**Visit note: small two-legged research humanoid**

The customer is a small firm that fits out university walking labs, one robot to an order, about 40 a year. Each lab writes its own gait software. It wants a robot that steps quickly, makes small hops and yields when a person pushes it.

What they need:

- Sixteen driven axes over legs and arms. No head.
- Standing height between 600 and 800 mm. Mass 4.8 kg with its battery, so that one person can catch it.
- Leg joints that reach 300 rpm unloaded and can be turned back by hand.
- A deep squat: knee folding at least 120°, hip at least 100° forward.
- Arms mainly for balance, carrying 0.1 kg at each hand with the arm held straight out.
- Toe and heel contact sensed separately on each foot.
- 20 minutes of walking at 14.8 V. The labs' bench supplies end in XT60 plugs and must run the robot too.
- A 12 V outlet for the lab's own camera, up to 10 W.
- Motor power cut by a button on the robot and from a distance. The computer must stay on.

It works indoors on flat, dry floors and will fall often, forwards and backwards. Lab staff must be able to take off a leg or change a motor unit with hand tools, because a robot sent back to us stops a project.

This is a premium product. Labs pay for good joint control and quick repair, but they do compare prices.

Our own shop mills, turns, routes, welds, folds sheet and prints plastics. Outside we have foundries, injection moulders, gear cutters, extruders, spring makers, platers, rubber moulders and board assemblers.

---

**What a 0.7 m walker asks of its joints**

I set the hip 205 mm above the knee, the knee 200 mm above the ankle and the ankle 30 mm above the floor. The torso rises 250 mm above the hips, which gives 685 mm. Scaled to the 800 mm limit, every leg lever and its torque would grow by 17%.

Ten leg drives at about 250 g make 2.5 kg before anything else, so I size the loads for 5.6 kg, or 55 N.

- Crouching on two legs with the knees at 90°: 27.5 N × 0.143 m = 3.9 N m a knee.
- Standing on one leg, hips 154 mm apart: 55 N × 0.077 m = 4.2 N m in hip roll.
- Hopping from a 53° knee: 10.5 N m over a 90 mm lever gives 117 N a leg, 4.2 times body weight from two.

**Where the sixteen axes go**

Each leg gets hip yaw, pitch and roll, knee and ankle pitch. Each arm gets two shoulder axes and an elbow. A sixth leg axis, ankle roll, would put another drive low on the leg and leave two axes an arm. Without it the 12 mm wide sole cannot hold the robot still on one foot. It has to keep stepping.

**A leg drive that can be pushed back**

Reflected rotor inertia grows with the square of the ratio: 81 times at 9:1, 10,000 times at 100:1. I choose an outer-rotor motor with one planetary stage of 12, 42 and 96 teeth, which is 9:1. The motor gives 0.39 N m at 10 A and 1.17 N m at 30 A, so the output gives 3.5 and 10.5 N m. With 0.039 V s/rad, 14.8 V gives about 400 rpm at the joint.

All ten drives share gears, rotor and board. The case is 6061, which carries heat from the stator. An encoder reads the rotor.

**Two motors on one hip**

One drive is rated at 3.5 N m and hip roll asks for 4.2. With separate pitch and roll drives, the roll drive would therefore run above its rating. Instead, two drives face each other across the hip and turn bevelled pulleys against a third on the thigh. Turning together they pitch the leg, and turning against each other they roll it. The axes share 7 N m rated and 21 N m peak.

Bevel gears would do the same with backlash. I use 1.6 mm steel ropes, preloaded to 350 and 310 N. If one rope took all the torque on top of its preload, it would carry 350 + 10.5/0.018 = 930 N. It breaks at 2,100 N, or at an estimated 1,770 N round its tightest bend. Its fatigue life is to be tested.

The yaw drive stands on the pelvis. Its own bearing should not take the leg's tilt, so a 30 × 41 × 5 mm crossed roller bearing does: 21 N m over a 17.8 mm mean radius is 1.2 kN, of 2.1 kN static. The pelvis is a 10 mm 7075 plate with two bars between the hips. I estimate 120 MPa and 1.5° of flexing from hip to hip at 21 N m, still to be tested.

**Knee heat**

The 3.9 N m crouch is above the plain drive's rating. The knee drives therefore get a coolant channel behind the stator, which I estimate raises them to 4.2 N m. That clears the crouch by under a tenth, so a heat run must confirm it. One pump and one radiator serve both. Cooling all ten would add ports and hoses at eight more drives.

**Moving the foot without a motor at the foot**

A drive at the ankle would sit 405 mm from the hip. Mine sits at 105 mm, where its inertia about the hip is 15 times smaller. A crank, a rocker on the knee axis and two rods carry the motion down through 28 mm levers.

At mid-sweep the rods carry 10.5/0.028 = 375 N. The lower one reaches 583 N with the foot at 50°. As a plain 7 × 5 mm carbon tube, 201 mm between balls at 70 GPa, it buckles at about 1.5 kN.

The upper rod works to within 20° of dead centre, where full torque would mean 1,100 N and overload the crank and rocker bearings. The ankle's own drive board must therefore taper the torque to about 4.6 N m at the ends of the sweep, whatever the lab's gait software asks for. The model doesn't have this taper yet.

**Thigh, torso and arms**

The knee and ankle drives sit between two 2.5 mm phenolic laminate plates on twin 14 mm carbon tubes. Aluminium plates would be stiffer at about twice the weight. The torso has two more such plates, bent aluminium posts and a folded top bar.

Six bought bus servos drive the arms. At 237 mm, 0.1 kg needs 0.23 N m, and an arm of about 0.2 kg adds at most 0.2. The servo is rated at 0.5.

**Power, stop and wiring**

The pack's XT60 is the only inlet, so a bench supply takes its place. The button and a wireless receiver both hold on the transistors that feed the motors. The computer's 12 V rail lies before them. That rail gives 3 A and carries about 2.6 A with the outlet at 1 A.

One loom runs down each leg from drive to drive. It hangs in a bow at the yaw joint. Hoses loop behind the hips. Each foot has a switch at toe and heel, inside an arched sole.

**Making forty**

Four hundred drive cases a year would not repay a casting die, and the bearing and gear seats would need machining anyway. Cases and joints are milled or turned, with bearing seats that must align cut in one clamping or centred on a common bore or dowels. Plates are routed. Covers, pods, the fan's guard and arm brackets are printed in nylon powder, which needs no tool and allows hollow shapes. Soles, hand knobs and shoulder bumpers, 80 of each, are pressed in simple rubber moulds. Gears are hobbed and rings broached.

**Building it and taking a leg off**

Drives are built first. The yaw bearings and drives go on the pelvis, then the posts, chest and arms. Each yoke follows with its inner hip drive. The leg slides onto that, and the outer hip drive closes the joint with two screws. Four ropes a hip are then laid and tensioned. Looms, hoses, pack and handle come last.

**Check against the brief**

- Sixteen axes: met.
- Height: met, 685 mm, or about 730 mm to the top of the handle.
- Mass 4.8 kg: missed. I estimate 5.6 kg, 17% over. The ten drives alone take 2.5 kg. Nothing cheap saves that much. Could one person still catch 5.6 kg? The customer must say, and the miss stays open until then.
- 300 rpm: met by calculation, 400. Turning back by hand: to be tested.
- Squat: met, knee 135° and hip 120°. Past 112° of knee the foot must be toe-up. With the sole flat, the ankle lets the shin lean 50°, which puts the knee 153 mm ahead of the ankle. Holding that takes about 27.5 N × 0.153 m = 4.2 N m, the whole of the knee's rating, so how long it can stay down is to be tested.
- 0.1 kg a hand: met by estimate, 0.43 of 0.5 N m. The load must be tied on, as the hands are plain knobs.
- Toe and heel sensing: provided, to be tested.
- 20 minutes: not shown. Walking leg drives may take 9 A, the electronics 1.3 A and a camera 0.8 A. That is 11 A, and 3.7 Ah in 20 minutes. The arm servos come on top: at rated torque all six would add 2.3 A, or 0.8 Ah, and empty the pack. Their draw in walking must be measured. A 3 Ah pack would last about 17 minutes even without the camera, so the pack holds 4.5 Ah, which costs 0.14 kg.
- 10 W outlet: met, 12 V × 1 A = 12 W. Bench supply: the plug fits, but walking takes 11 A or more, so the labs must be asked what theirs give.
- Stop: met at the button, with the computer left on, and provided from a distance. The receiver is bought as a set with its hand-held sender, and each robot comes with both. The receiver's contact opens when the signal is lost, which cuts the motors. How far the sender reaches in a lab is to be tested. There are no brakes, so the robot folds. A webbing handle, screwed to the top bar at both ends, keeps hands clear of the folding joints. I estimate that the bar takes 200 N there, over three times the robot's weight.
- Hops and falls: to be tested. Guards cover hips, knees, yaw drives, pack and fan. The fan's guard stands 3 mm off its frame, so that it can give without touching the rotor, and keeps the radiator off the floor too. A forward fall would land on the stop button, which stands 21 mm out from the chest. Each shoulder pod therefore has a prow that ends 2 mm past the button, with an 8 mm rubber bumper on its tip. The prows are 118 mm apart, which leaves the button open to a palm.
- Hand-tool repair: partly missed. Spring clips hold the hoses and open with pliers, where crimped ferrules would need renewing each time. Removing a leg or a knee drive still means draining the loop and filling it again. Self-closing hose couplings at the hips and knee drives would end that, but aren't in the model yet. Taking off a leg or changing a hip drive also means slackening hip ropes and setting their preload again. A hand gauge for that preload must still be worked out, and the model doesn't have one.
- Price: not costed. It must be before release.

Other weak spots are the flexibility of the laminate plates, the left leg's loom, which I expect the raised thigh to touch near 120° of hip, only 28° of toe-up with a straight knee, and zeroing the joints after every power-up. The plates' flex must be measured, the loom's bow rerouted, and a way found to zero the hips, which lack the end stops of knee and ankle.

No robot leaves for a lab without its sender, handle, guards and bumpers.

design.py (build123d, millimetres) builds the pieces and their assembly, and ends with product, the parts list, where each made piece names the folder of its shop programs. Its other words: bodies: what moves as one, the first standing still; joins: how the copies of a body hold; joints: a tree, each at 0 in the pose drawn; loops: pins that close a linkage; couples: gears, screws, belts and cables; cables: drawn only; order: each copy with the way it comes from, and how far; show: about six seconds of the product at work; yearly: how many are made in a year; spec: the ratings, loads, sizes and flows of such a product; drives: what moves each axis; tools: tool points with their payload; balances: it walks, flies, swims or balances. Part 1 of 5:

FILE: design.py
"""A kid-size research humanoid with sixteen driven axes. It faces -y; its left side is +x."""
import math

from build123d import *


# ---------------------------------------------------------------- skeleton
HIP_X = 77  # hip centre from the middle; the three hip axes meet there
THIGH, SHIN, ANKLE_HEIGHT = 205, 200, 30
ANKLE_DRIVE = 105  # ankle drive below the hip
SHOULDER_X, SHOULDER_Z = 126, 208  # shoulder centre, from the point between the hips
UPPER_ARM, FOREARM, ARM_OFFSET = 117, 120, 7  # the upper arm lies outboard of the roll axis
RIGHT, LEFT = -1, 1

LEAN = 10
STANCE = {
    RIGHT: dict(yaw=13, pitch=44, roll=1, knee=53, swing=8, lift=13, elbow=32),
    LEFT: dict(yaw=10, pitch=38, roll=-2, knee=54, swing=-10, lift=10, elbow=63),
}
RANGES = dict(yaw=(-45, 45), pitch=(-30, 120), roll=(-20, 40), knee=(0, 135), ankle=(-50, 50), swing=(-120, 120), lift=(0, 90), elbow=(0, 120))
# The controller also holds ankle minus knee between -112 and 28, which keeps the rods 20 degrees off their dead centres.
CRANK_SWEEP, KNEE_STOP = 150, 140  # hard stops 5 degrees beyond the controller's limits; knee and ankle are zeroed against them

# ---------------------------------------------------------------- fits and fasteners
LEAD_IN = 0.3  # chamfer on seats, spigots and shaft ends
PRESS, TIGHT, SLIP, BOND = 0.02, 0.035, 0.04, 0.1  # on the diameter: light and firm interference, locating play, glue gap
PITCH = {2: 0.4, 2.5: 0.45, 3: 0.5, 4: 0.7}
CLEAR = {2: 2.4, 2.5: 2.7, 3: 3.4, 4: 4.5}
COUNTERBORE = 6  # for an M3 cap screw
CAP_HEAD = {2: 3.8, 2.5: 4.5, 3: 5.5}
BUTTON_HEAD = {2.5: (4.7, 1.4), 3: (5.7, 1.65)}
FLAT_HEAD = {2: 4.5, 3: 6.7, 4: 8.96}
PAN_HEAD = {2: (4, 1.6), 2.2: (4.2, 1.83), 2.9: (5.5, 2.41)}
KEY = {2: 1.5, 2.5: 2, 3: 2.5, 4: 3}
PILOT = {2.2: 1.7, 2.9: 2.3}  # for thread-forming screws in nylon
DOWEL, DOWEL_LENGTH, DOWEL_PROUD, LONG_DOWEL = 3, 8, 3, 10
INSERT_D, INSERT_LENGTH = 4, 6
BEARINGS = {"684": (4, 9, 4), "694": (4, 11, 4), "MR128": (8, 12, 3.5), "6800": (10, 19, 5), "6702": (15, 21, 4), "6802": (15, 24, 5), "6705": (25, 32, 4), "RAU3005": (30, 41, 5)}  # bore, outside, width
SEAT = {size: d - PRESS / 2 for size, (_, d, _) in BEARINGS.items()}  # housing bores, N7
JOURNAL = {size: bore + PRESS / 4 for size, (bore, _, _) in BEARINGS.items()}  # shafts, k5
SLIDE_JOURNAL = {size: bore - PRESS / 2 for size, (bore, _, _) in BEARINGS.items()}  # g6, where the inner rings are clamped, or only rock under their load
SLIDE_SEAT = {size: d + PRESS / 2 for size, (_, d, _) in BEARINGS.items()}  # H7, where the outer ring floats and its load stands still
LAMINATE = 2.5

# ---------------------------------------------------------------- leg drive; z along the output, 0 on the mounting face
CASE_FLATS, LOBE_CIRCLE, LOBE_R, LOBE_BLEND = 56.5, 58.6, 2.6, 4.2  # an octagon with a screw lobe on each corner
CASE_SCREW_ANGLES = (67.5, 112.5, 247.5, 292.5)
COVER_SCREW_ANGLES = (22.5, 157.5, 202.5, 337.5)
CASE_DOWEL, CASE_DOWEL_LENGTH, CASE_DOWEL_ANGLES = 2.5, 6, (22.5, 202.5)  # they centre and clock the base on the housing
NOSE_D, NOSE_Z, SPLIT_Z, BACK_Z, COVER = 53, -4, -11.5, -33, 2
DRIVE_LENGTH = COVER - BACK_Z
PILOT_D, PILOT_HEIGHT, MOUNT_CIRCLE = 34, 1.5, 40  # the drive's mounting face: a spigot and four M3
OUTPUT_Z, OUTPUT_CIRCLE, OUTPUT_SPIGOT, OUTPUT_THREAD = 4.5, 18, 10, 7.5  # its output: a spigot, four M3 and a dowel
OUTPUT_LIP, OUTPUT_SHOULDER = 30, 27  # abutments of the 6705 bearing
WALL_Z, WEB_Z, GEAR_ROOM, MOUNT_BOSS, SEAT_BOSS = -4.5, -2, 50, 6.5, 35  # front wall of the housing
MODULE, SUN_TEETH, PLANET_TEETH, RING_TEETH, PLANETS = 0.5, 12, 42, 96, 3  # 9:1
PRESSURE_ANGLE, SUN_SHIFT, BACKLASH = 20, 0.4, 0.04
RATIO = 1 + RING_TEETH / SUN_TEETH
PLANET_CIRCLE = MODULE * (SUN_TEETH + PLANET_TEETH)
PLANET_Z, PLANET_WIDTH, PLANET_WINDOW, PLANET_WINDOW_CIRCLE = -11.4, 4, 2, 14.8
RING_D, RING_Z, RING_WIDTH, RING_PRESS = 54, -12.3, 5.1, 0.09
CARRIER_D, CARRIER_Z, PILLAR_D, PILLAR_CIRCLE, PILLAR_Z, PIN_SHOULDER = 33, (-4.8, -7), 4.8, 28, -11.8, 5.2
ANVIL_WAY = 7.2  # right through the carrier: a press anvil backs the 684's inner ring and the sun's tip, so that no press force crosses the balls
KEEPER_BORE, KEEPER_THICK = 21, 1.8  # the carrier's second ring
SUN_Z, SUN_SHANK, SUN_PRESS, SUN_END = (-7.3, -12), 5, 0.025, -18.5  # the shank ends short of the bearing, which it would swell
HUB_Z, HUB_NECK, HUB_END, HUB_WINDOW, HUB_WINDOW_CIRCLE = (-14.2, -15.2, -16.4), 9.2, -27.4, 13, 32
ROTOR_D, YOKE_BORE, MAGNET_BORE, ROTOR_END, POLES = 53, 51, 47.6, -26.3, 14
STATOR_D, STATOR_BORE, STACK_Z, END_WINDING, SLOTS = 47, 24, (-18.5, -25.5), 1.5, 12
FLOOR_Z, RECESS_Z, RECESS_D, SENSOR_HOLE = -27.5, -29, 41, 10.5
MAGNET_D, MAGNET_THICK = 6, 2.5  # the encoder's magnet
DRIVE_BOARD_D, DRIVE_BOARD_THICK, DRIVE_BOARD_Z = 40, 1.2, -29.5
DRIVE_BOARD_HOLES, DRIVE_LEADS, DRIVE_PAD_Y, STANDBY_PAD_X = [(-9, 0), (9, 0)], (-4.2, 0, 4.2), 16.5, 7.6
SOCKET_SIZE, SOCKET_PROUD = (16, 8.5, 5.2), 1  # XT30 power contacts and four signal poles, in the rim at +y
SOCKET_END, SOCKET_Z = CASE_FLATS / 2 + SOCKET_PROUD, RECESS_Z - SOCKET_SIZE[2]
PLUG_BOOT, TEE_BOOT = (8, SOCKET_SIZE[2]), (14, 8)  # long and thick; the loom runs on through a splice in a tee's boot, so each plug carries one motor's current
GAP_PAD_SIZE, GAP_PAD_Y = (24, 8), -10  # carries the bridges' heat from the board to the base
CHANNEL_CIRCLE, CHANNEL_WIDTH, CHANNEL_Z, CHANNEL_ENDS = 48.6, 2.6, -28.7, (135, 405)  # coolant behind the stator
NIPPLE_D, NIPPLE_BORE, NIPPLE_LENGTH, NIPPLE_Z = 3, 2.2, 8, -30
NIPPLE_COLLAR, HOSE_CLIP = (4.6, 1), (5.6, 4)  # across and long: a spring clip grips the hose behind the barb, and seats on the collar
GASKET, GASKET_WIDTH, GASKET_SEAT = 1, 5.2, (5.8, 0.8)  # the seat's width and depth: squeezed by 20% when the lid meets the base

# ---------------------------------------------------------------- hip; from the hip centre
CHEEK_X, CHEEK_THICK, CHEEK_R = 27, 5, 24.5
HIP_DRIVE_X = CHEEK_X + CHEEK_THICK
BRIDGE_Z, BRIDGE_DEPTH = (37, 43), 36
BRIDGE_SCREWS, BRIDGE_DOWELS, BRIDGE_THREAD = [(-14, 40), (14, 40)], [(-6, 40), (6, 40)], 8  # y, z
BRIDGE_RELIEF = (15, 13, 40.5)  # half width, y and z: room for the thigh's root as the leg swings back
YAW_Z, YAW_MOUNT_CIRCLE = 58, 46  # the yaw drive's mounting face, and its screws close round the yaw bearing, which carries the side load
YAW_BEARING_Z, YAW_LIP, YAW_SHOULDER = 47, 37.6, 33  # crossed rollers take the leg's tilt: 1.2 kN at 21 N m, of 2.1 kN static
YAW_DISC = YAW_Z - OUTPUT_Z - YAW_BEARING_Z - BEARINGS["RAU3005"][2]
YAW_NIP = 0.2  # left open under the ring's flange and under the disc, so that their screws squeeze the yaw bearing's rings
YAW_RIM_BORE, YAW_RIM = 25.4, 2.5  # the disc's rim stands round the drive's output, and keeps the disc from dishing
GROOVE_AT = (18, 20.5)  # two grooves in each bevelled pulley, 1:1; a rope's centre lies as far along the axis as out from it, so it crosses over straight
ROPE, GROOVE, ROPE_HOLE = 1.6, 1.7, 1.8  # 7 x 19 stainless rope
ROPE_BREAK, ROPE_PRELOAD = 2100, (350, 310)  # N; the inner and the outer rope are set so that neither goes slack at peak torque
CONE_PLAY, CONE_R, INPUT_R, OUTPUT_R, PULLEY_BACK = 0.15, 16.3, 24.5, 23, 26.5  # each bevel stands back from the common 45 degree cone
PULLEY_FACE = CONE_R + CONE_PLAY
ANCHOR_ANGLE, ROPE_NIPPLE, ROPE_NIPPLE_PROUD = 90, (5, 7.5), 1.5  # on the input pulley a rope ends in its groove, in a cross nipple
ROPE_BEND, ROPE_SLOT, ROPE_STOP = 8, 2, (3.2, 8)  # on the output pulley it turns back round one fixed bend, to a stop sleeve on its adjuster
PULLEY_POCKET, PULLEY_POCKET_CIRCLE, PULLEY_POCKET_Z, FACE_POCKET, FACE_POCKET_CIRCLE = 5.5, 38, 23.5, 7, 22
FLANGE_R, FLANGE_Y, PULLEY_BOSS, PULLEY_END = 25, 28.5, 22, 33
RING_SHOULDER = 12  # bears on the inner ring of a 6800
CROSS_HALF, CROSS_DEPTH, CROSS_HEIGHT, CROSS_CORNER = 16, 26, 22, 3  # four 6800 straddle the hip's centre: 600 N at most at 21 N m, of 840 N static
CROSS_BORE, CROSS_SIDE_BORE, CROSS_RELIEF = 17, 13, 0.5
RED_CAP_D, RED_CAP_HEIGHT, RED_CAP_GAP = 25, 7, 0.5
SHAFT_CAP_D, SHAFT_CAP_THICK, SHAFT_CAP_SPIGOT, SHAFT_SHORT, SHAFT_THREAD = 12, 1.8, 1.2, 1.5, 9
ROOT_HEAD_R, ROOT_EAR_R, ROOT_HEAD_THICK, ROOT_CIRCLE, ROOT_Z, ROOT_SHELF = 19, 4, 5, 29, (-26, -45), 6
ROOT_SCREW_ANGLES, ROOT_THREAD, ADJUSTER_LENGTH, ADJUSTER_OUT = (30, 150, 210, 330), 6, 6, 1.5
ADJUSTER_D, ADJUSTER_FLATS, ADJUSTER_HEAD, ADJUSTER_ASIDE = 4, 5.5, 2, 5  # the adjusters stand to either side of the middle, clear of the hoses
BEND_LEAD = ROPE_BEND - ADJUSTER_ASIDE  # a rope begins its bend so far before the top or bottom of its groove
HIP_COVER_FLATS, HIP_COVER_SKIRT, HIP_COVER_LID, HIP_COVER_RIB, HIP_COVER_RIB_CIRCLE = 62.4, 13, 6, 2.6, 66.4
SPLITTER_SIZE, SPLITTER_Z = (16, 8, 10), 32

# ---------------------------------------------------------------- thigh; y back and z up from the hip centre
TUBE_D, TUBE_BORE, TUBE_X, SOCKET_D = 14, 12, 9, 17  # the twin tubes of thigh and shin
TUBE_Y, THIGH_TUBE_Z, BUSH_HOLE, BUSH_BORE = 42, (-28, -140), 11.5, 10.2
CLAMP_Z, CLAMP_THICK, CLAMP_SCREWS_Y, CLAMP_FRONT = (-67, -137), 6, (20, 29), 16
THIGH_HALF = DRIVE_LENGTH / 2
THIGH_PLATE_R, THIGH_PLATE_BACK = 32.5, 35
THIGH_WINDOW = [(-18, -138, 4), (-18, -171, 4), (20, -171, 4), (20, -147, 4), (12, -138, 4)]
HORN_REACH, HORN_R, HORN_ROOT_R, HORN_BLEND = 46, 3, 2, (64, -168, -30)  # the knee's stop, on the back of each thigh plate
THIGH_TIES_Z, LEAD_PLUG_SIZE, LEAD_PLUG_AT = (-55, -120), (4, 7, 14), (25, -154)
SHIELD_Y, SHIELD_Z, SHIELD_WALL, SHIELD_PAD_Z, SHIELD_WINDOW_Z = -35.5, (-84, -195), 1.6, -134, (-188, -173)
KNEE_GUARD_R, KNEE_GUARD_WRAP, KNEE_GUARD_TOP = (32.9, 35.2), 50, (-37, -193)
SHIELD_RIB, SHIELD_RIB_THICK = [(-25, -167), (-26.5, -184), (-31.5, -194), (-32.9, -203)], 2.5  # inside each edge, from the lower screw into the guard
SHIELD_SCREWS = [(-26, -143), (-26, -167)]
INNER_TIE_MOUNTS, OUTER_TIE_MOUNTS, TIE_MOUNT_SIZE, TIE_PEG = [(30, -85), (30, -124)], [(26, -122)], (5, 6), 4
LID_WIDTH, LID_THICK = 33, 1.5
LID_SCREWS = [(x, z) for x in (-3, 13) for z in (-90, -98, -122)]  # outward, up
LEVER, LEVER_R, LEVER_X, LEVER_THICK = 28, 4.5, 37.5, 4.5  # crank, rocker and heel: two parallelograms
CRANK_LEAD = 42  # the crank stands square to the thigh in the middle of the foot's sweep
CRANK_D, CRANK_LUG_R, CRANK_NOTCH_R, CRANK_SUNK, CRANK_GAP = 28, 3, 3.6, 3.2, 0.5
SUPPORT_D, SUPPORT_BORE, SUPPORT_EAR_R, SUPPORT_EAR, SUPPORT_SPIGOT = 35, 26.2, 3.4, 3, 2.2
ROCKER_D, ROCKER_X = 28, 26.5
AXLE_HUB, AXLE_HOLLOW, AXLE_RING, AXLE_RING_THICK = 26, 11, 17, 0.5
AXLE_CAP_THICK, AXLE_CAP_SPIGOT = 0.8, (10, 2)
UPPER_ROD_TUBE, LOWER_ROD_TUBE, JAM_NUT = (5, 3), (7, 5), 1.5  # outside and bore; the long rod is the stouter, against buckling
ROD_HEAD, ROD_PLUG, ROD_THREAD = 16, 12, 13  # the insert in each end of a rod
ROD_END_HEAD, ROD_END_EYE, ROD_END_BALL, ROD_END_WIDTH, ROD_END_REACH, ROD_END_THREAD = 12, 4.5, 7.94, 6, 27, 15
ROD_START = 15  # from the ball's centre: the insert covers nearly all of the shank's thread
BALL_SPACER, BALL_SPACER_D, HEEL_SPACER, HEEL_SPACER_D = 1, 5, 7, 9

# ---------------------------------------------------------------- shin, along its tubes from the ankle; foot, from the ankle
RAKE = 13  # the tubes pass ahead of the knee
KNEE_AT = (SHIN * math.sin(math.radians(RAKE)), SHIN * math.cos(math.radians(RAKE)))
FORK_X, FORK_THICK, FORK_R = THIGH_HALF + OUTPUT_Z, 4, 14
KNEE_BLOCK_Z, KNEE_BLOCK_DEPTH, KNEE_COLLAR_D, KNEE_COLLAR = (180, 196), 18, 16, 5
BUMPER_SIZE, BUMPER_AT = (4, 8, 2), (19.3, 4)  # under each end of the knee block
KNEE_SCREWS, KNEE_DOWELS, KNEE_THREAD = [(-5.5, 192), (5.5, 184)], [(5.5, 192), (-5.5, 184)], 4.8
KNEE_CAP_D, KNEE_CAP_THICK = 35, 4
ANKLE_BODY_Z, PLUG_DEPTH, PLUG_BORE, LEAD_HOLE, LEAD_BORE = (10, 15), 14, 9, 3.5, 1.8
EAR_X, EAR_R, ANKLE_PIN = (3.8, 8), 6, 4
ANKLE_BUSH, ANKLE_FLANGE = (5.5, 4), (9.5, 0.75)  # across and long: a plain bush in each ear
BLADE_THICK, BLADE_Z, BLADE_BOSS, BLADE_SADDLE = 6, (-26, -16), 6, -3
BLADE_WINDOW, BLADE_SLOTS, BLADE_SLOT_R = [(-5, -23.5, 3), (35, -23.5, 3), (25, -6, 3), (3, -6, 3)], [(-43, -33), (-24, -11)], 2.5
TOE, HEEL, SOLE_WIDTH, SOLE_TOP, SOLE_WALL, SOLE_EDGE = 72, 63, 12, -14, 4, 2.5
SWITCH_Y, SWITCH_SIDE, SWITCH_HEIGHT, SWITCH_TRAVEL = (-56, 47), 6, 3.5, 0.8
ARCH_Y, ARCH_RISE, ARCH_RAMP = (-38, 33), 1.2, 8  # toe and heel meet the ground first

# ---------------------------------------------------------------- torso; from the point between the hips
PELVIS_Z, PELVIS_PAD_R, PELVIS_Y = (45, 55), 27.5, (-30, 24)
PELVIS_HALF_BAY, PELVIS_BARS = 17, (-13, -3, 18.5)  # a front and a rear bar join the hips: 120 MPa and 1.5 degrees at 21 N m from hip to hip
PELVIS_WINDOW = [(23, -9, 4.5), (39, -12, 4.5), (42, -21, 3.5), (56, -20, 3.5), (51, 0, 25), (55, 19, 3.5), (23, 19, 4.5)]
FRAME_X, RAIL, RAIL_END, STRAP_BAR_Y, STRAP_BAR_Z = 30, 5, 72, (54, 62), 51
FOOT_SCREWS = [(35.5, 50), (46, 50)]
POST_D, POST_WALL, POST_AT, POST_BEND, POST_RADIUS, POST_CORNER_Z, POST_REACH, POST_SUNK = 12, 1, (29, -21.5), 47, 30, 168, 52, 8
SIDE_PLATE = [(-8, 55, 1.5), (30.5, 55, 1.6), (30.5, 45.5, 2), (51, 45.5, 2), (51, 55, 1), (39, 55, 1.6), (39, 150, 12), (59, 166, 6), (59, 243, 5), (42, 250, 5), (26, 250, 2), (26, 243, 2), (-8, 243, 4)]
SIDE_WINDOWS = [[(1, 66, 5), (30, 66, 5), (30, 104, 5), (1, 104, 5)], [(1, 113, 5), (30, 113, 5), (30, 146, 5), (1, 146, 5)], [(27, 196, 4), (43, 196, 4), (43, 232, 4), (27, 232, 4)]]
BAR_HALF, BAR_THICK, BAR_RADIUS, BAR_TOP, BAR_Y, BAR_LEG_Z, BAR_LIP = 44.5, 2, 2, 246, (-24, 24), 196, 12
HANDLE_Y, HANDLE_LOOP, HANDLE_END, HANDLE_SCREWS = (-9.5, 10.5), (32, 294, 10), 40.5, [(-37, 0.5), (37, 0.5)]  # a webbing loop with room for three fingers; its ends turn outward under their screws
CHEST_SCREWS, POD_FRONT_SCREW, BOX_SCREW = [(19.5, 202), (19.5, 234)], (-17.5, 231), (-2, 205)  # y, z
CHEST_SPACER = BAR_HALF - BAR_THICK - FRAME_X - LAMINATE
POD_Y, POD_Z, POD_WALL, POD_CORNER, POD_FLOOR = (-29, 24.5), (195, 245), 2, 3.5, 8.5
POD_SET_SCREW, POD_SET_LENGTH = (52, 220), 13  # x and z of the screw that takes up the servo's play
PROW_X, PROW_Y, PROW_Z, SHOULDER_BUMPER = (59, 76), -63, 217, (17, 24, 8)  # each pod's prow ends past the stop button, and carries a rubber bumper
BOX_SIZE, BOX_CORNER, BOX_Y, BOX_WALL, STOP_Z = (70, 52), 19, (-40, -8), 2, 205
TIE_STRIP_X, TIE_STRIP_WIDTH, TIE_STRIP_THICK, TIE_STRIP_END, TIE_HOLE, TIE_PITCH = 17, 9, 4, 146, 3.2, 6.5
YAW_CLOCK = {RIGHT: -90, LEFT: 180}  # the yaw drives' plugs point outward and forward
YAW_COVER_FLATS, YAW_COVER_HEIGHT, YAW_COVER_WALL = 60, 5, 1.2
GUARD_ANGLE, GUARD_R, GUARD_SIZE, GUARD_Z, GUARD_SCREWS, GUARD_BOSS = 30, 34.5, (52, 22), 67, [(-21, -5), (21, -5)], 8  # a plate before each yaw drive, turned outward
STOP_HOLE, STOP_THREAD, STOP_COLLAR, STOP_HEAD, STOP_RISE, STOP_TRAVEL, STOP_DEEP = 16.2, 16, (41, 5), (24, 11), 21, 4, 26  # a 16 mm panel device
SHELF_Y, SHELF_Z, SHELF_RIB = (18.5, 20.5), (160, 240), 8
LEG_LOOM, LOOM_Y, SADDLE_Z, SADDLE_BRIDGE, TIE_STRAP = 6, 31.5, 147, 2, (2.5, 1)  # strain relief under the legs' plugs
COMPUTER_SIZE, COMPUTER_Y, COMPUTER_HOLES, BOARDS_Z = (58, 82), 13, (50, 74), 199
POWER_BOARD_SIZE, POWER_BOARD_Y, POWER_BOARD_HOLES, BOARD_THICK = (56, 74), 26, (48, 40), 1.6
POWER_PLUGS = {"battery": 0, "right leg": -18.5, "left leg": 18.5}  # x along the board's lower edge
POWER_PORTS = {"stop": (-23, 187), "pump": (-23, 197), "computer": (-23, 205), "outlet": (-23, 212), "right arm": (-22, 229), "clamp": (-4.2, 180.5),
               "fan": (23, 187), "receiver": (23, 197), "data": (23, 209), "left arm": (22, 229)}  # x, z
FOOT_PORTS, FOOT_PORT_Y, SENSOR_USB, CELL_PORT, PORT_HEIGHT = (4.5, 12.5), 18, (7, -6), (-8.5, -6), 6  # on the sensor board
SENSOR_BOARD_SIZE, SENSOR_BOARD_AT, SENSOR_BOARD_HOLES, SENSOR_SPACER = (46, 32), (0, 6), (39, 25), 3
RADIATOR_SIZE, RADIATOR_Y, RADIATOR_Z, RADIATOR_SCREWS = (60, 72, 14), 45, 203, (206, 234)
FAN_SIDE, FAN_THICK, FAN_PITCH, FAN_BORE, FAN_HUB, FAN_BLADES = 50, 10, 40, 47.2, 25, 7
GRILLE_THICK, GRILLE_ROOM, GRILLE_FLOOR, GRILLE_CIRCLES, GRILLE_SLOT = 6, 3, 2, (30, 42), 4  # guards the fan in a fall on the back
PUMP_SIZE, PUMP_AT, PUMP_SCREWS = (20, 24, 40), (43, 176), [(37, 166), (37, 186)]
RADIATOR_BARB_X, PUMP_BARB_Y, BARB_LENGTH = 15, 6, 8
RECEIVER_SIZE, RECEIVER_AT = (8, 22, 30), (35, 176)
BRAKE_CLAMP_SIZE, BRAKE_CLAMP_AT, BRAKE_CLAMP_SCREWS = (6, 20, 28), (29, 90), [(34.5, 80), (34.5, 100)]
PACK_SIZE, PACK_Y, PACK_CORNER = (105, 51, 35), 41, 4  # four cells, 4.5 Ah
STRAP_WIDTH, STRAP_THICK, STRAP_X = 22, 1.5, -3
TRAY_WALL, TRAY_PLAY, TRAY_FRONT, TRAY_LIP, TRAY_SCREWS = 2, 0.5, 53, 13, [(57, 49), (67, 49)]  # guards the pack in a fall on the back
XT60_SIZE, OUTLET_AT, PACK_PLUG = (16, 16, 8), (12, -40.5), (-72, 55, 92)
STOP_PLUG_SIZE, STOP_PLUG_Y = (10, 5, 16), -19.5

# ---------------------------------------------------------------- arm; servos and brackets have z along the horn, the case toward -y
SERVO_SIZE, SERVO_NOSE, HORN_D, HORN_Z, HORN_CIRCLE = (28.5, 46.5, 34), 11.25, 20.5, 19.5, 16  # X-series bus servo
SERVO_HOLES = [(x, y) for y in (8, -32) for x in (-11, 11)]
SERVO_PORT = (-19.5, 9)  # y and z of the bus socket in each flank
SERVO_HALF, SERVO_TAIL = SERVO_SIZE[2] / 2, SERVO_NOSE - SERVO_SIZE[1]
CUP_WALL, CUP_PLAY, CUP_RIM = 2, 0.25, -19
ARM_FORK_R, ARM_FORK_THICK = 13.5, 3
SHOULDER_FORK, ELBOW_FORK = (19, 24, 11), (23, 27, 11)  # base from, base to, half its width
ARM_TUBE, FOREARM_TUBE, ARM_PLUG = (16, 14), (10, 8), 16
FOREARM_START, KNOB_D, KNOB_LENGTH, KNOB_DEPTH = 41, 15, 22, 13


# ================================================================ features
CENTRE = [(0, 0)]
ALONG_Y = Plane((0, 0, 0), (-1, 0, 0), (0, 1, 0))  # u = -x, v = z


def polar(r, angle):
    return r * math.cos(math.radians(angle)), r * math.sin(math.radians(angle))


def on_circle(d, angles):
    return [polar(d / 2, a) for a in angles]


def spaced(count, first=0):
    return [first + 360 * k / count for k in range(count)]


def corners(size, centre=(0, 0)):
    return [(centre[0] + a * size[0] / 2, centre[1] + b * size[1] / 2) for a, b in ((-1, -1), (1, -1), (1, 1), (-1, 1))]


def moved(points, u, v):
    return [(a + u, b + v) for a, b in points]


def face_of(runs):
    """A face bounded by lines (two points) and arcs (three points)."""
    runs = [[Vector(p) for p in run] for run in runs]
    return Face(Wire([Edge.make_three_point_arc(*run) if len(run) == 3 else Edge.make_line(*run) for run in runs if (run[0] - run[-1]).length > 1e-6]))


def wrap(circles):
    """The outline that runs anticlockwise round circles (x, y, r); a negative r is a hollow bend."""
    normals = [math.degrees(math.atan2(b[1] - a[1], b[0] - a[0]) - math.acos((a[2] - b[2]) / math.dist(a[:2], b[:2]))) for a, b in zip(circles, circles[1:] + circles[:1])]
    touch = lambda c, angle: Vector(c[:2]) + Vector(polar(c[2], angle))
    runs = []
    for k, c in enumerate(circles):
        come, go = normals[k - 1], normals[k]
        sweep = (go - come) % 360 if c[2] > 0 else -((come - go) % 360)
        runs += [[touch(c, come), touch(c, come + sweep / 2), touch(c, go)], [touch(c, go), touch(circles[(k + 1) % len(circles)], go)]]
    return face_of(runs)


def outline(points):
    """A polygon (x, y, r) whose corners are rounded by r."""
    arcs = []
    for k, (x, y, r) in enumerate(points):
        here = Vector(x, y)
        a, b = ((Vector(p[:2]) - here).normalized() for p in (points[k - 1], points[(k + 1) % len(points)]))
        half = math.acos(a.dot(b)) / 2
        arcs.append([here + a * (r / math.tan(half)), here + (a + b).normalized() * (r / math.sin(half) - r), here + b * (r / math.tan(half))])
    return face_of([run for k, arc in enumerate(arcs) for run in (arc, [arc[2], arcs[(k + 1) % len(arcs)][0]])])


def panel(u0, u1, v0, v1, r=0):
    return outline([(u0, v0, r), (u1, v0, r), (u1, v1, r), (u0, v1, r)])


def slab(face, z0, z1, plane=Plane.XY, mode=Mode.ADD):
    extrude(plane.offset(min(z0, z1)) * face, amount=abs(z1 - z0), dir=plane.z_dir, mode=mode)


def pocket(face, z0, z1, plane=Plane.XY):
    slab(face, z0, z1, plane, Mode.SUBTRACT)


def turned(profile, at=CENTRE, plane=Plane.XY, mode=Mode.ADD):
    """Revolves a half section (r, z) about the plane's normal at each place."""
    round_body = Solid.revolve(face_of([[(a[0], 0, a[1]), (b[0], 0, b[1])] for a, b in zip(profile, profile[1:] + profile[:1])]), 360, Axis.Z)
    add([plane * Pos(u, v) * round_body for u, v in at], mode=mode)


def boss(d, z0, z1, at=CENTRE, plane=Plane.XY):
    turned([(0, z0), (d / 2, z0), (d / 2, z1), (0, z1)], at, plane)


def hole(d, z0, z1, at=CENTRE, plane=Plane.XY):
    turned([(0, z0), (d / 2, z0), (d / 2, z1), (0, z1)], at, plane, Mode.SUBTRACT)


def spigot(d, root, tip, at=CENTRE, plane=Plane.XY):
    """A boss with a lead-in at its tip."""
    lead = math.copysign(LEAD_IN, tip - root)
    turned([(0, root), (d / 2, root), (d / 2, tip - lead), (d / 2 - LEAD_IN, tip), (0, tip)], at, plane)


def seat(d, mouth, floor, at=CENTRE, plane=Plane.XY):
    """A bore with a lead-in at its mouth."""
    lead = math.copysign(LEAD_IN, floor - mouth)
    turned([(0, mouth), (d / 2 + LEAD_IN, mouth), (d / 2, mouth + lead), (d / 2, floor), (0, floor)], at, plane, Mode.SUBTRACT)


def blind(d, drill, mouth, end, beyond, at, plane):
    way = math.copysign(1, end - mouth)
    floor = end + way * beyond
    turned([(0, mouth), (d / 2, mouth), (d / 2, end), (drill / 2, end), (drill / 2, floor), (0, floor + way * drill / 2 * math.tan(math.radians(20)))], at, plane, Mode.SUBTRACT)


def tapped(d, mouth, end, at=CENTRE, plane=Plane.XY):
    """A blind thread, drilled three pitches deeper."""
    blind(d, d - PITCH[d], mouth, end, 3 * PITCH[d], at, plane)


def dowel_hole(d, mouth, end, at=CENTRE, plane=Plane.XY):
    """A blind reamed hole, drilled a little deeper."""
    blind(d, round(d - 0.2, 1), mouth, end, 0.6, at, plane)


def countersunk(d, top, bottom, at=CENTRE, plane=Plane.XY):
    sunk = math.copysign((FLAT_HEAD[d] - CLEAR[d]) / 2, bottom - top)
    turned([(0, top), (FLAT_HEAD[d] / 2, top), (CLEAR[d] / 2, top + sunk), (CLEAR[d] / 2, bottom), (0, bottom)], at, plane, Mode.SUBTRACT)


def radial(angle, z=0):
    """A plane whose normal points away from the z axis at that angle and height."""
    return Plane((0, 0, z), (0, 0, 1), (*polar(1, angle), 0))


def tooth_form(teeth, shift, root, tip, thinned, first=0):
    """For each tooth, its two involute flanks as rows of points from root to tip and back."""
    alpha, involute = math.radians(PRESSURE_ANGLE), lambda a: math.tan(a) - a
    base = MODULE * teeth / 2 * math.cos(alpha)
    half = lambda r: math.degrees((math.pi / 2 + 2 * shift * math.tan(alpha) - thinned / MODULE) / teeth + involute(alpha) - involute(math.acos(min(base / r, 1))))
    start = max(root, base)
    radii = [root] * (root < base) + [start, (start + tip) / 2, tip]
    return [([polar(r, a - half(r)) for r in radii], [polar(r, a + half(r)) for r in radii[::-1]]) for a in spaced(teeth, first)]


def gear_face(form):
    runs = []
    for k, (up, down) in enumerate(form):
        runs += [[up[0], up[-3]], up[-3:], [up[-1], down[0]], down[:3], [down[2], down[-1]], [down[-1], form[(k + 1) % len(form)][0][0]]]
    return face_of(runs)


def spur_radii(teeth, shift):
    return MODULE * (teeth / 2 + shift - 1.25), MODULE * (teeth / 2 + shift + 1)


def ring_form():
    """The ring gear's tooth spaces."""
    return tooth_form(RING_TEETH, -SUN_SHIFT, MODULE * (RING_TEETH / 2 - SUN_SHIFT - 1), MODULE * (RING_TEETH / 2 - SUN_SHIFT + 1.25), -BACKLASH, 180 / RING_TEETH)


def case_outline():
    """The drive's octagon, with each lobe blended into the flats."""
    lobe_u, lobe_v = polar(LOBE_CIRCLE / 2, 22.5)
    blend_u = CASE_FLATS / 2 + LOBE_BLEND
    blend_v = lobe_v - math.sqrt((LOBE_R + LOBE_BLEND) ** 2 - (blend_u - lobe_u) ** 2)
    blend, lobe = Vector(blend_u, blend_v), Vector(lobe_u, lobe_v)
    foot, flank = Vector(CASE_FLATS / 2, blend_v), lobe + (blend - lobe).normalized() * LOBE_R
    hollow, crest = blend + ((foot + flank) / 2 - blend).normalized() * LOBE_BLEND, Vector(polar(LOBE_CIRCLE / 2 + LOBE_R, 22.5))
    flip = lambda p: Vector(p.X, -p.Y)
    past = lambda p: flip(p).rotate(Axis.Z, 45)
    side = [[flip(foot), foot], [foot, hollow, flank], [flank, crest, past(flank)], [past(flank), past(hollow), past(foot)]]
    return face_of([[p.rotate(Axis.Z, a) for p in run] for a in spaced(8) for run in side])


def octagon(flats, r):
    return outline([(*polar(flats / 2 / math.cos(math.radians(22.5)), a), r) for a in spaced(8, 22.5)])


def twin(d, waist):
    """The figure of eight round the two tubes."""
    v = math.sqrt((d / 2 + waist) ** 2 - TUBE_X ** 2) + 0.01
    return wrap([(TUBE_X, 0, d / 2), (0, v, -waist), (-TUBE_X, 0, d / 2), (0, -v, -waist)])


CASE_SCREWS, COVER_SCREWS = on_circle(LOBE_CIRCLE, CASE_SCREW_ANGLES), on_circle(LOBE_CIRCLE, COVER_SCREW_ANGLES)
MOUNT_HOLES, OUTPUT_HOLES, OUTPUT_DOWEL = on_circle(MOUNT_CIRCLE, spaced(4, 45)), on_circle(OUTPUT_CIRCLE, spaced(4, 45)), on_circle(OUTPUT_CIRCLE, [90])
PLANET_WINDOWS = on_circle(PLANET_WINDOW_CIRCLE, spaced(10))
HUB_WINDOWS = on_circle(HUB_WINDOW_CIRCLE, spaced(6))
PLANET_PINS, PILLARS = on_circle(PLANET_CIRCLE, spaced(PLANETS)), on_circle(PILLAR_CIRCLE, spaced(PLANETS, 180 / PLANETS))
HORN_HOLES, TUBES = on_circle(HORN_CIRCLE, spaced(4)), [(-TUBE_X, 0), (TUBE_X, 0)]
ROOT_SCREWS = on_circle(ROOT_CIRCLE, ROOT_SCREW_ANGLES)
CASE_DOWELS, YAW_MOUNT_HOLES = on_circle(LOBE_CIRCLE, CASE_DOWEL_ANGLES), on_circle(YAW_MOUNT_CIRCLE, spaced(4, 45))
ANCHORS = [(k, angle, turn) for k, turn in ((0, -1), (1, 1)) for angle in (90, 270)]  # groove, where the rope leaves it, and which way it runs on the output pulley
INPUT_ANCHORS = [(0, -ANCHOR_ANGLE), (1, ANCHOR_ANGLE)]
ANCHOR_HOLES = [tuple(Vector(polar(GROOVE_AT[k], angle)) + Vector(polar(ADJUSTER_ASIDE, angle + 90 * turn)))[:2] for k, angle, turn in ANCHORS]
ROPE_NIPPLES = [polar(GROOVE_AT[k], angle) for k, angle in INPUT_ANCHORS]


# ================================================================ leg drive
def gear_housing(mount_holes):
    with BuildPart() as housing:
        slab(case_outline(), SPLIT_Z, NOSE_Z)
        boss(NOSE_D, NOSE_Z, 0)
        spigot(PILOT_D - SLIP, 0, PILOT_HEIGHT)
        seat(RING_D, SPLIT_Z, RING_Z + RING_WIDTH)
        hole(GEAR_ROOM, SPLIT_Z, WALL_Z)
        pocket_circle, pocket_width = (GEAR_ROOM + SEAT_BOSS) / 2, (GEAR_ROOM - SEAT_BOSS) / 2 - 1
        for middle in spaced(4):
            pocket(arc_slot(pocket_circle, pocket_width, middle - 27, middle + 27), WALL_Z, WEB_Z)
        seat(SEAT["6705"], WALL_Z, WALL_Z + 0.5 + BEARINGS["6705"][2])
        hole(OUTPUT_LIP, WALL_Z, PILOT_HEIGHT)
        hole(3, WALL_Z, 0, mount_holes)
        hole(CLEAR[2.5], SPLIT_Z, NOSE_Z, CASE_SCREWS)
        dowel_hole(CASE_DOWEL - PRESS, SPLIT_Z, SPLIT_Z + CASE_DOWEL_LENGTH / 2, CASE_DOWELS)
    return housing.part


def make_gear_housing():
    return gear_housing(MOUNT_HOLES)


def make_yaw_housing():
    return gear_housing(YAW_MOUNT_HOLES)


def socket_notch(play):
    """The room that the socket and its plug take in a base or a cover."""
    return panel(-SOCKET_SIZE[0] / 2 - play, SOCKET_SIZE[0] / 2 + play, RECESS_D / 2 - 3, CASE_FLATS)


def arc_slot(circle, width, start, end):
    """A round-ended slot along a circle."""
    r, w, middle = circle / 2, width / 2, (start + end) / 2
    tip = lambda angle, way: Vector(polar(r, angle)) + Vector(polar(w, angle + way))
    return face_of([[polar(r + w, a) for a in (start, middle, end)], [polar(r + w, end), tip(end, 90), polar(r - w, end)],
                    [polar(r - w, a) for a in (end, middle, start)], [polar(r - w, start), tip(start, -90), polar(r + w, start)]])


def motor_base(cooled):
    _, bearing_d, bearing_width = BEARINGS["MR128"]
    with BuildPart() as base:
        slab(case_outline(), BACK_Z, SPLIT_Z)
        seat(RING_D + RING_PRESS + SLIP, SPLIT_Z, FLOOR_Z)
        boss(STATOR_BORE + 2, FLOOR_Z, STACK_Z[1])
        spigot(STATOR_BORE - SLIP, FLOOR_Z, STACK_Z[0])
        seat(SEAT["MR128"], STACK_Z[0], STACK_Z[0] - bearing_width)
        hole(RECESS_D, BACK_Z, RECESS_Z)
        boss(4.5, RECESS_Z, DRIVE_BOARD_Z, DRIVE_BOARD_HOLES)
        hole(SENSOR_HOLE, BACK_Z, STACK_Z[0])
        hole(3.5, STACK_Z[0], STACK_Z[1], on_circle((STATOR_BORE + bearing_d) / 2, spaced(10)))
        for x, y in ((DRIVE_LEADS[-1], -DRIVE_PAD_Y), (STANDBY_PAD_X, DRIVE_PAD_Y)):  # for the phase leads, and under the ends of the socket's tails
            pocket(wrap([(DRIVE_LEADS[0], y, 2.2), (x, y, 2.2)]), RECESS_Z, FLOOR_Z)
        pocket(socket_notch(BOND), BACK_Z, RECESS_Z)
        for span in () if cooled else ((-26, 48), (132, 206)):  # the cooled base keeps its floor, which carries the heat
            pocket(arc_slot(2 * DRIVE_PAD_Y, 5.2, *span), RECESS_Z, FLOOR_Z)
        pocket(arc_slot(CHANNEL_CIRCLE, CHANNEL_WIDTH if cooled else GASKET_WIDTH, *CHANNEL_ENDS), BACK_Z, CHANNEL_Z)
        if cooled:
            pocket(arc_slot(CHANNEL_CIRCLE, GASKET_SEAT[0], *CHANNEL_ENDS), BACK_Z, BACK_Z + GASKET_SEAT[1])
        dowel_hole(CASE_DOWEL + PRESS, SPLIT_Z, SPLIT_Z - CASE_DOWEL_LENGTH / 2 - 0.5, CASE_DOWELS)
        tapped(2, DRIVE_BOARD_Z, DRIVE_BOARD_Z + 4.6, DRIVE_BOARD_HOLES)
        tapped(2.5, SPLIT_Z, SPLIT_Z - 5.5, CASE_SCREWS)
        tapped(2.5, BACK_Z, BACK_Z + 7, COVER_SCREWS + CASE_SCREWS * cooled)
        for angle in CHANNEL_ENDS * cooled:
            hole(NIPPLE_D + BOND, CHANNEL_CIRCLE / 2, CASE_FLATS / 2, plane=radial(angle, NIPPLE_Z))
    return base.part


def make_motor_base():
    return motor_base(cooled=False)


def make_cooled_base():
    return motor_base(cooled=True)


def make_carrier():
    hub_width, bearing_width = BEARINGS["6705"][2], BEARINGS["684"][2]
    with BuildPart() as carrier:
        boss(CARRIER_D, *CARRIER_Z)
        boss(OUTPUT_SHOULDER, CARRIER_Z[0], -hub_width)
        spigot(JOURNAL["6705"], -hub_width, OUTPUT_Z)
        spigot(OUTPUT_SPIGOT - SLIP, OUTPUT_Z, OUTPUT_Z + PILOT_HEIGHT)
        boss(PIN_SHOULDER, CARRIER_Z[1], PLANET_Z + PLANET_WIDTH, PLANET_PINS)
        spigot(JOURNAL["694"], CARRIER_Z[1], PILLAR_Z - KEEPER_THICK, PLANET_PINS)
        boss(PILLAR_D, CARRIER_Z[1], PILLAR_Z, PILLARS)
        seat(SEAT["684"], CARRIER_Z[1], CARRIER_Z[1] + bearing_width)
        hole(ANVIL_WAY, CARRIER_Z[1], OUTPUT_Z + PILOT_HEIGHT)
        hole(4, OUTPUT_Z, -bearing_width, on_circle(OUTPUT_CIRCLE, (0, 180, 270)))
        tapped(2, PILLAR_Z, PILLAR_Z + 4, PILLARS)
        tapped(3, OUTPUT_Z, OUTPUT_Z - OUTPUT_THREAD, OUTPUT_HOLES)
        dowel_hole(DOWEL - PRESS, OUTPUT_Z, OUTPUT_Z - DOWEL_LENGTH + DOWEL_PROUD, OUTPUT_DOWEL)
    return carrier.part


def make_carrier_ring():
    with BuildPart() as ring:
        boss(CARRIER_D + 1, 0, KEEPER_THICK)
        hole(KEEPER_BORE, 0, KEEPER_THICK)
        hole(BEARINGS["694"][0] + PRESS, 0, KEEPER_THICK, PLANET_PINS)
        countersunk(2, 0, KEEPER_THICK, PILLARS)
    return ring.part


def make_ring_gear():
    with BuildPart() as ring:
        turned(chamfered_ring(RING_D + RING_PRESS, RING_WIDTH))
        pocket(gear_face(ring_form()), 0, RING_WIDTH)
    return ring.part


def chamfered_ring(d, width, bore=0, lead=LEAD_IN):
    return [(bore / 2, 0), (d / 2 - lead, 0), (d / 2, lead), (d / 2, width - lead), (d / 2 - lead, width), (bore / 2, width)]

def make_planet():
    with BuildPart() as planet:
        slab(gear_face(tooth_form(PLANET_TEETH, -SUN_SHIFT, *spur_radii(PLANET_TEETH, -SUN_SHIFT), BACKLASH)), 0, PLANET_WIDTH)
        seat(SEAT["694"], PLANET_WIDTH, 0)
        hole(PLANET_WINDOW, 0, PLANET_WIDTH, PLANET_WINDOWS)
    return planet.part


def make_sun_pinion():
    with BuildPart() as sun:
        slab(gear_face(tooth_form(SUN_TEETH, SUN_SHIFT, *spur_radii(SUN_TEETH, SUN_SHIFT), BACKLASH)), *SUN_Z)
        boss(SUN_SHANK, SUN_Z[0], CARRIER_Z[1])
        spigot(JOURNAL["684"], CARRIER_Z[1], CARRIER_Z[1] + BEARINGS["684"][2])
        spigot(SUN_SHANK + SUN_PRESS, SUN_Z[1], SUN_END)
    return sun.part


def make_rotor_hub():
    with BuildPart() as hub:
        boss(HUB_NECK, SUN_Z[1], STACK_Z[0])
        boss(ROTOR_D, *HUB_Z[:2])
        spigot(YOKE_BORE - SLIP, *HUB_Z[1:])
        spigot(JOURNAL["MR128"], STACK_Z[0], HUB_END)
        seat(SUN_SHANK, SUN_Z[1], HUB_END)
        hole(MAGNET_D + BOND, HUB_END, HUB_END + MAGNET_THICK)
        hole(HUB_WINDOW, HUB_Z[0], HUB_Z[2], HUB_WINDOWS)
    return hub.part


def make_stator():
    shoe, coil_half, back_iron = 1.2, 3.4, 2.2
    with BuildPart() as stator:
        boss(STATOR_D, *STACK_Z)
        hole(STATOR_D - 2 * shoe, *STACK_Z)
        boss(STATOR_BORE + 2 * back_iron, *STACK_Z)
        for angle in spaced(SLOTS):
            spoke = Plane.XY.rotated((0, 0, angle))
            slab(panel(STATOR_BORE / 2 + 1, STATOR_D / 2 - shoe / 2, -1.5, 1.5), *STACK_Z, spoke)
            slab(panel(STATOR_BORE / 2 + back_iron + 0.2, STATOR_D / 2 - shoe - 0.6, -coil_half, coil_half), STACK_Z[0] + END_WINDING, STACK_Z[1] - END_WINDING, spoke)
            pocket(panel(STATOR_D / 2 - 2 * shoe, STATOR_D / 2 + 1, -0.8, 0.8), *STACK_Z, spoke.rotated((0, 0, 180 / SLOTS)))
        hole(STATOR_BORE, *STACK_Z)
    return stator.part


def make_magnet_ring():
    with BuildPart() as ring:
        boss(ROTOR_D, HUB_Z[1], ROTOR_END)
        hole(YOKE_BORE, HUB_Z[1], ROTOR_END)
        for angle in spaced(POLES):
            slab(panel(MAGNET_BORE / 2, YOKE_BORE / 2 + 0.2, -4.2, 4.2), STACK_Z[0] + 0.5, STACK_Z[1] - 0.5, Plane.XY.rotated((0, 0, angle)))
    return ring.part


def make_encoder_magnet():
    with BuildPart() as magnet:
        turned(chamfered_ring(MAGNET_D, MAGNET_THICK, lead=0.15))
    return magnet.part


def make_drive_board():
    with BuildPart() as board:
        boss(DRIVE_BOARD_D, 0, DRIVE_BOARD_THICK)
        hole(2.2, 0, DRIVE_BOARD_THICK, DRIVE_BOARD_HOLES)
    return board.part


def make_gap_pad():
    with BuildPart() as pad:
        slab(Pos(0, GAP_PAD_Y) * panel(-GAP_PAD_SIZE[0] / 2, GAP_PAD_SIZE[0] / 2, -GAP_PAD_SIZE[1] / 2, GAP_PAD_SIZE[1] / 2, 1), DRIVE_BOARD_Z, RECESS_Z)
    return pad.part


def make_drive_socket():
    width, length, _ = SOCKET_SIZE
    with BuildPart() as socket:
        slab(panel(-width / 2, width / 2, SOCKET_END - length, SOCKET_END), SOCKET_Z, RECESS_Z)
        pocket(plug_key(0), SOCKET_END - 6, SOCKET_END, ALONG_Y)
    return socket.part


def plug_key(play):
    """The plug's nose; one cut corner keys it."""
    u, low, high = SOCKET_SIZE[0] / 2 - 0.8 - play, SOCKET_Z + 0.6 + play, RECESS_Z - 0.6 - play
    return outline([(-u, low, 0), (u, low, 0), (u, high - 1, 0), (u - 1, high, 0), (-u, high, 0)])


def drive_plug(length, thick):
    with BuildPart() as plug:
        slab(panel(-SOCKET_SIZE[0] / 2, SOCKET_SIZE[0] / 2, SOCKET_Z, SOCKET_Z + thick, 1.2), SOCKET_END, SOCKET_END + length, ALONG_Y)
        slab(plug_key(0.01), SOCKET_END - 5.8, SOCKET_END, ALONG_Y)
    return plug.part


def make_drive_plug():
    return drive_plug(*PLUG_BOOT)


def make_drive_tee():
    return drive_plug(*TEE_BOOT)


def make_drive_cover():
    with BuildPart() as cover:
        slab(case_outline(), 0, COVER)
        hole(RECESS_D, COVER - 0.8, COVER)
        pocket(socket_notch(CUP_PLAY), 0, COVER)
        hole(CLEAR[2.5], 0, COVER, COVER_SCREWS)
    return cover.part


def make_coolant_gasket():
    """Roofs the channel; the knee axle's flange backs it."""
    with BuildPart() as gasket:
        slab(arc_slot(CHANNEL_CIRCLE, GASKET_WIDTH, *CHANNEL_ENDS), 0, GASKET)
    return gasket.part


def make_hose_clip():
    """A spring band; pliers on its ears open it."""
    d, length = HOSE_CLIP
    with BuildPart() as clip:
        boss(d, 0, length)
        slab(panel(-1.5, 1.5, 0, d / 2 + 2.5), 1, length - 1)
        hole(NIPPLE_COLLAR[0], 0, length)
    return clip.part


def make_hose_nipple():
    r, sunk = NIPPLE_D / 2, (CHANNEL_CIRCLE + CHANNEL_WIDTH - CASE_FLATS) / 2
    with BuildPart() as nipple:
        turned([(NIPPLE_BORE / 2, sunk), (r, sunk), (r, 0), (NIPPLE_COLLAR[0] / 2, 0), (NIPPLE_COLLAR[0] / 2, NIPPLE_COLLAR[1]), (r, NIPPLE_COLLAR[1]), (r, NIPPLE_LENGTH - 3), (r + 0.4, NIPPLE_LENGTH - 3), (r, NIPPLE_LENGTH), (NIPPLE_BORE / 2, NIPPLE_LENGTH)])
    return nipple.part


# ================================================================ hip
YAW_BEARING_TOP, YAW_SCREW_GRIP = YAW_BEARING_Z + BEARINGS["RAU3005"][2], 12


def make_yoke_bridge():
    top, screw_floor, (half, front, roof) = YAW_BEARING_TOP, YAW_Z - OUTPUT_Z - YAW_SCREW_GRIP, BRIDGE_RELIEF
    with BuildPart() as bridge:
        slab(panel(-CHEEK_X, CHEEK_X, -BRIDGE_DEPTH / 2, BRIDGE_DEPTH / 2), *BRIDGE_Z)
        boss(YAW_SHOULDER, BRIDGE_Z[1], YAW_BEARING_Z)
        spigot(SLIDE_JOURNAL["RAU3005"], YAW_BEARING_Z, top - YAW_NIP)
        pocket(panel(-half, half, front, BRIDGE_DEPTH, 3.5), BRIDGE_Z[0], roof)
        hole(OUTPUT_SPIGOT, BRIDGE_Z[0], top)
        hole(4.5, BRIDGE_Z[0], top, on_circle(OUTPUT_CIRCLE + 3, (0, 180, 270)))
        hole(CLEAR[3], BRIDGE_Z[0], top, OUTPUT_HOLES)
        hole(COUNTERBORE, BRIDGE_Z[0], screw_floor, OUTPUT_HOLES)
        dowel_hole(DOWEL + PRESS, top, top + YAW_DISC - DOWEL_PROUD - LONG_DOWEL + DOWEL_LENGTH - 0.5, OUTPUT_DOWEL)
        for side in (RIGHT, LEFT):
            tapped(3, side * CHEEK_X, side * (CHEEK_X - BRIDGE_THREAD), BRIDGE_SCREWS, Plane.YZ)
            dowel_hole(DOWEL - PRESS, side * CHEEK_X, side * (CHEEK_X - DOWEL_LENGTH + DOWEL_PROUD), BRIDGE_DOWELS, Plane.YZ)
    return bridge.part


def make_yaw_disc():
    """Between the yaw drive's output and the bridge; it clamps the yaw bearing's inner ring."""
    with BuildPart() as disc:
        boss(YAW_SHOULDER, 0, YAW_DISC + YAW_RIM)
        seat(YAW_RIM_BORE, YAW_DISC + YAW_RIM, YAW_DISC)
        hole(OUTPUT_SPIGOT + BOND, 0, YAW_DISC)
        hole(CLEAR[3], 0, YAW_DISC, OUTPUT_HOLES + OUTPUT_DOWEL)
    return disc.part


def make_yaw_ring():
    """Centres the yaw drive in the pelvis, and clamps the yaw bearing's outer ring."""
    flange = PELVIS_Z[1] + YAW_NIP
    with BuildPart() as ring:
        boss(NOSE_D - 1, flange, YAW_Z)
        spigot(BEARINGS["RAU3005"][1] - SLIP, flange, YAW_BEARING_TOP)
        hole(YAW_LIP, YAW_BEARING_TOP, YAW_Z - PILOT_HEIGHT - 0.2)
        seat(PILOT_D, YAW_Z, YAW_BEARING_TOP)
        hole(CLEAR[3], flange, YAW_Z, YAW_MOUNT_HOLES)
    return ring.part


def make_yoke_cheek():
    corner = 2.5
    with BuildPart() as cheek:
        slab(wrap([(0, 0, CHEEK_R), (BRIDGE_DEPTH / 2 - corner, BRIDGE_Z[1] - corner, corner), (corner - BRIDGE_DEPTH / 2, BRIDGE_Z[1] - corner, corner)]), 0, CHEEK_THICK)
        seat(PILOT_D, 0, CHEEK_THICK)
        pocket(panel(-12, 12, PILOT_D / 2 + 6, BRIDGE_Z[0] - 3, 4), 0, CHEEK_THICK)
        countersunk(3, CHEEK_THICK, 0, MOUNT_HOLES)
        hole(CLEAR[3], 0, CHEEK_THICK, BRIDGE_SCREWS)
        hole(DOWEL + PRESS, 0, CHEEK_THICK, BRIDGE_DOWELS)
    return cheek.part


def bevel_wheel(r):
    """Half section of a pulley's body, out to radius r."""
    return [(0, PULLEY_FACE), (CONE_R, PULLEY_FACE), (r, r + CONE_PLAY), (r, PULLEY_BACK), (0, PULLEY_BACK)]


def rope_grooves():
    """Round-bottomed; the bevel leaves a lip ahead of each, and the mating pulley's groove closes it where the rope crosses."""
    for at in GROOVE_AT:
        floor, r = at - ROPE / 2, GROOVE / 2
        front, back, out = (floor + r, 0, at - r), (floor + r, 0, at + r), Vector(3, 0, 0)
        section = face_of([[front, (floor, 0, at), back], [back, out + back], [out + back, out + front], [out + front, front]])
        add(Solid.revolve(section, 360, Axis.Z), mode=Mode.SUBTRACT)


def input_pulley_blank():
    """z runs from the hip centre toward its drive; the ropes leave at +x."""
    back = HIP_DRIVE_X - OUTPUT_Z
    with BuildPart() as pulley:
        turned(bevel_wheel(INPUT_R))
        boss(OUTPUT_SHOULDER, PULLEY_BACK, back)
        boss(RING_SHOULDER - 0.6, PULLEY_FACE, CROSS_HALF)
        spigot(SLIDE_JOURNAL["6800"], CROSS_HALF, CROSS_HALF - BEARINGS["6800"][2])
        seat(OUTPUT_SPIGOT, back, PULLEY_FACE + 2)
        hole(CLEAR[3], PULLEY_FACE, back, OUTPUT_HOLES)
        hole(COUNTERBORE, PULLEY_FACE, back - 6.5, OUTPUT_HOLES)
        hole(4.5, PULLEY_FACE, back, on_circle(OUTPUT_CIRCLE + 1, (0, 180, 270)))
        dowel_hole(DOWEL + PRESS, back, back - DOWEL_PROUD - 0.5, OUTPUT_DOWEL)
        hole(PULLEY_POCKET, PULLEY_POCKET_Z, PULLEY_BACK, on_circle(PULLEY_POCKET_CIRCLE, [a for a in spaced(18, -170) if abs(a) != ANCHOR_ANGLE]))
    return pulley.part


def make_input_pulley():
    with BuildPart() as pulley:
        add(input_pulley_blank())
        rope_grooves()
        hole(ROPE_NIPPLE[0] + BOND / 2, CONE_R - 2, PULLEY_BACK, ROPE_NIPPLES)
    return pulley.part


FACE_POCKETS, BACK_POCKETS = on_circle(FACE_POCKET_CIRCLE, spaced(6)), on_circle(PULLEY_POCKET_CIRCLE, [a + half for a in (-50, -10, 10, 50) for half in (0, 180)])
SLOT_BEND, SLOT_FLOOR = ROPE_BEND - ROPE / 2 - BOND + ROPE_SLOT / 2, ROPE / 2 + BOND  # radius of a slot's middle, and its floor under the rope's centre


def output_pulley_blank():
    """z runs back from the hip centre."""
    with BuildPart() as pulley:
        boss(RING_SHOULDER + 0.5, CROSS_DEPTH / 2, PULLEY_FACE)
        turned(bevel_wheel(OUTPUT_R))
        boss(2 * FLANGE_R, PULLEY_BACK, FLANGE_Y)
        spigot(PULLEY_BOSS - SLIP, FLANGE_Y, PULLEY_END)
        seat(BEARINGS["6800"][0], CROSS_DEPTH / 2, PULLEY_END)
    return pulley.part


def make_output_pulley():
    with BuildPart() as pulley:
        add(output_pulley_blank())
        rope_grooves()
        for k, angle, turn in ANCHORS:  # an open slot leads each rope out of its groove and back through the flange
            corner, aside, depth = GROOVE_AT[k] + ROPE_BEND, turn * (BEND_LEAD - SLOT_BEND), (GROOVE_AT[k] - SLOT_FLOOR, FLANGE_R + 1)
            pocket(Pos(corner, turn * BEND_LEAD) * arc_slot(2 * SLOT_BEND, ROPE_SLOT, *sorted((180, 180 + 90 * turn))), *depth, radial(angle))
            pocket(panel(corner, FLANGE_Y + 1, aside - ROPE_SLOT / 2, aside + ROPE_SLOT / 2), *depth, radial(angle))
        hole(FACE_POCKET, PULLEY_FACE, PULLEY_BACK, FACE_POCKETS)
        hole(PULLEY_POCKET, PULLEY_POCKET_Z, FLANGE_Y, BACK_POCKETS)
        tapped(3, FLANGE_Y, FLANGE_Y - ROOT_THREAD, ROOT_SCREWS)
    return pulley.part


def make_cross():
    width, half = BEARINGS["6800"][2], CROSS_DEPTH / 2
    with BuildPart() as cross:
        slab(panel(-half, half, -CROSS_HEIGHT / 2, CROSS_HEIGHT / 2, CROSS_CORNER), -CROSS_HALF, CROSS_HALF, Plane.YZ)
        for side in (RIGHT, LEFT):
            seat(SEAT["6800"], side * CROSS_HALF, side * (CROSS_HALF - width), plane=Plane.YZ)
            hole(CROSS_BORE, side * CROSS_HALF, side * (CROSS_HALF - width - CROSS_RELIEF), plane=Plane.YZ)
            seat(SEAT["6800"], side * half, side * (half - width), plane=ALONG_Y)
        hole(CROSS_SIDE_BORE, -CROSS_HALF, CROSS_HALF, plane=Plane.YZ)
        hole(CROSS_BORE, -half, half, plane=ALONG_Y)
    return cross.part


def make_roll_shaft():
    """Turns with the thigh. Its domed head is the red cap; one screw clamps inner rings, spacer and output pulley against it."""
    front, end = -CROSS_DEPTH / 2 - RED_CAP_GAP, PULLEY_END - SHAFT_SHORT
    with BuildPart() as shaft:
        boss(RED_CAP_D, front - RED_CAP_HEIGHT, front)
        fillet(shaft.edges().filter_by(GeomType.CIRCLE).sort_by(Axis.Z)[0], RED_CAP_HEIGHT - 1)
        boss(RING_SHOULDER, front, -CROSS_DEPTH / 2)
        spigot(SLIDE_JOURNAL["6800"] - PRESS / 2, -CROSS_DEPTH / 2, end)
        tapped(4, end, end - SHAFT_THREAD)
    return shaft.part


def shaft_cap(d, thick, spigot_d, spigot_length):
    with BuildPart() as cap:
        boss(d, 0, thick)
        spigot(spigot_d - PRESS, 0, -spigot_length)
        countersunk(4, thick, -spigot_length)
    return cap.part


def make_shaft_cap():
    return shaft_cap(SHAFT_CAP_D, SHAFT_CAP_THICK, BEARINGS["6800"][0], SHAFT_CAP_SPIGOT)


def make_roll_spacer():
    bore, _, width = BEARINGS["6800"]
    return sleeve(RING_SHOULDER, bore + BOND, CROSS_DEPTH - 2 * width)


def make_splitter():
    return block(SPLITTER_SIZE, 1)
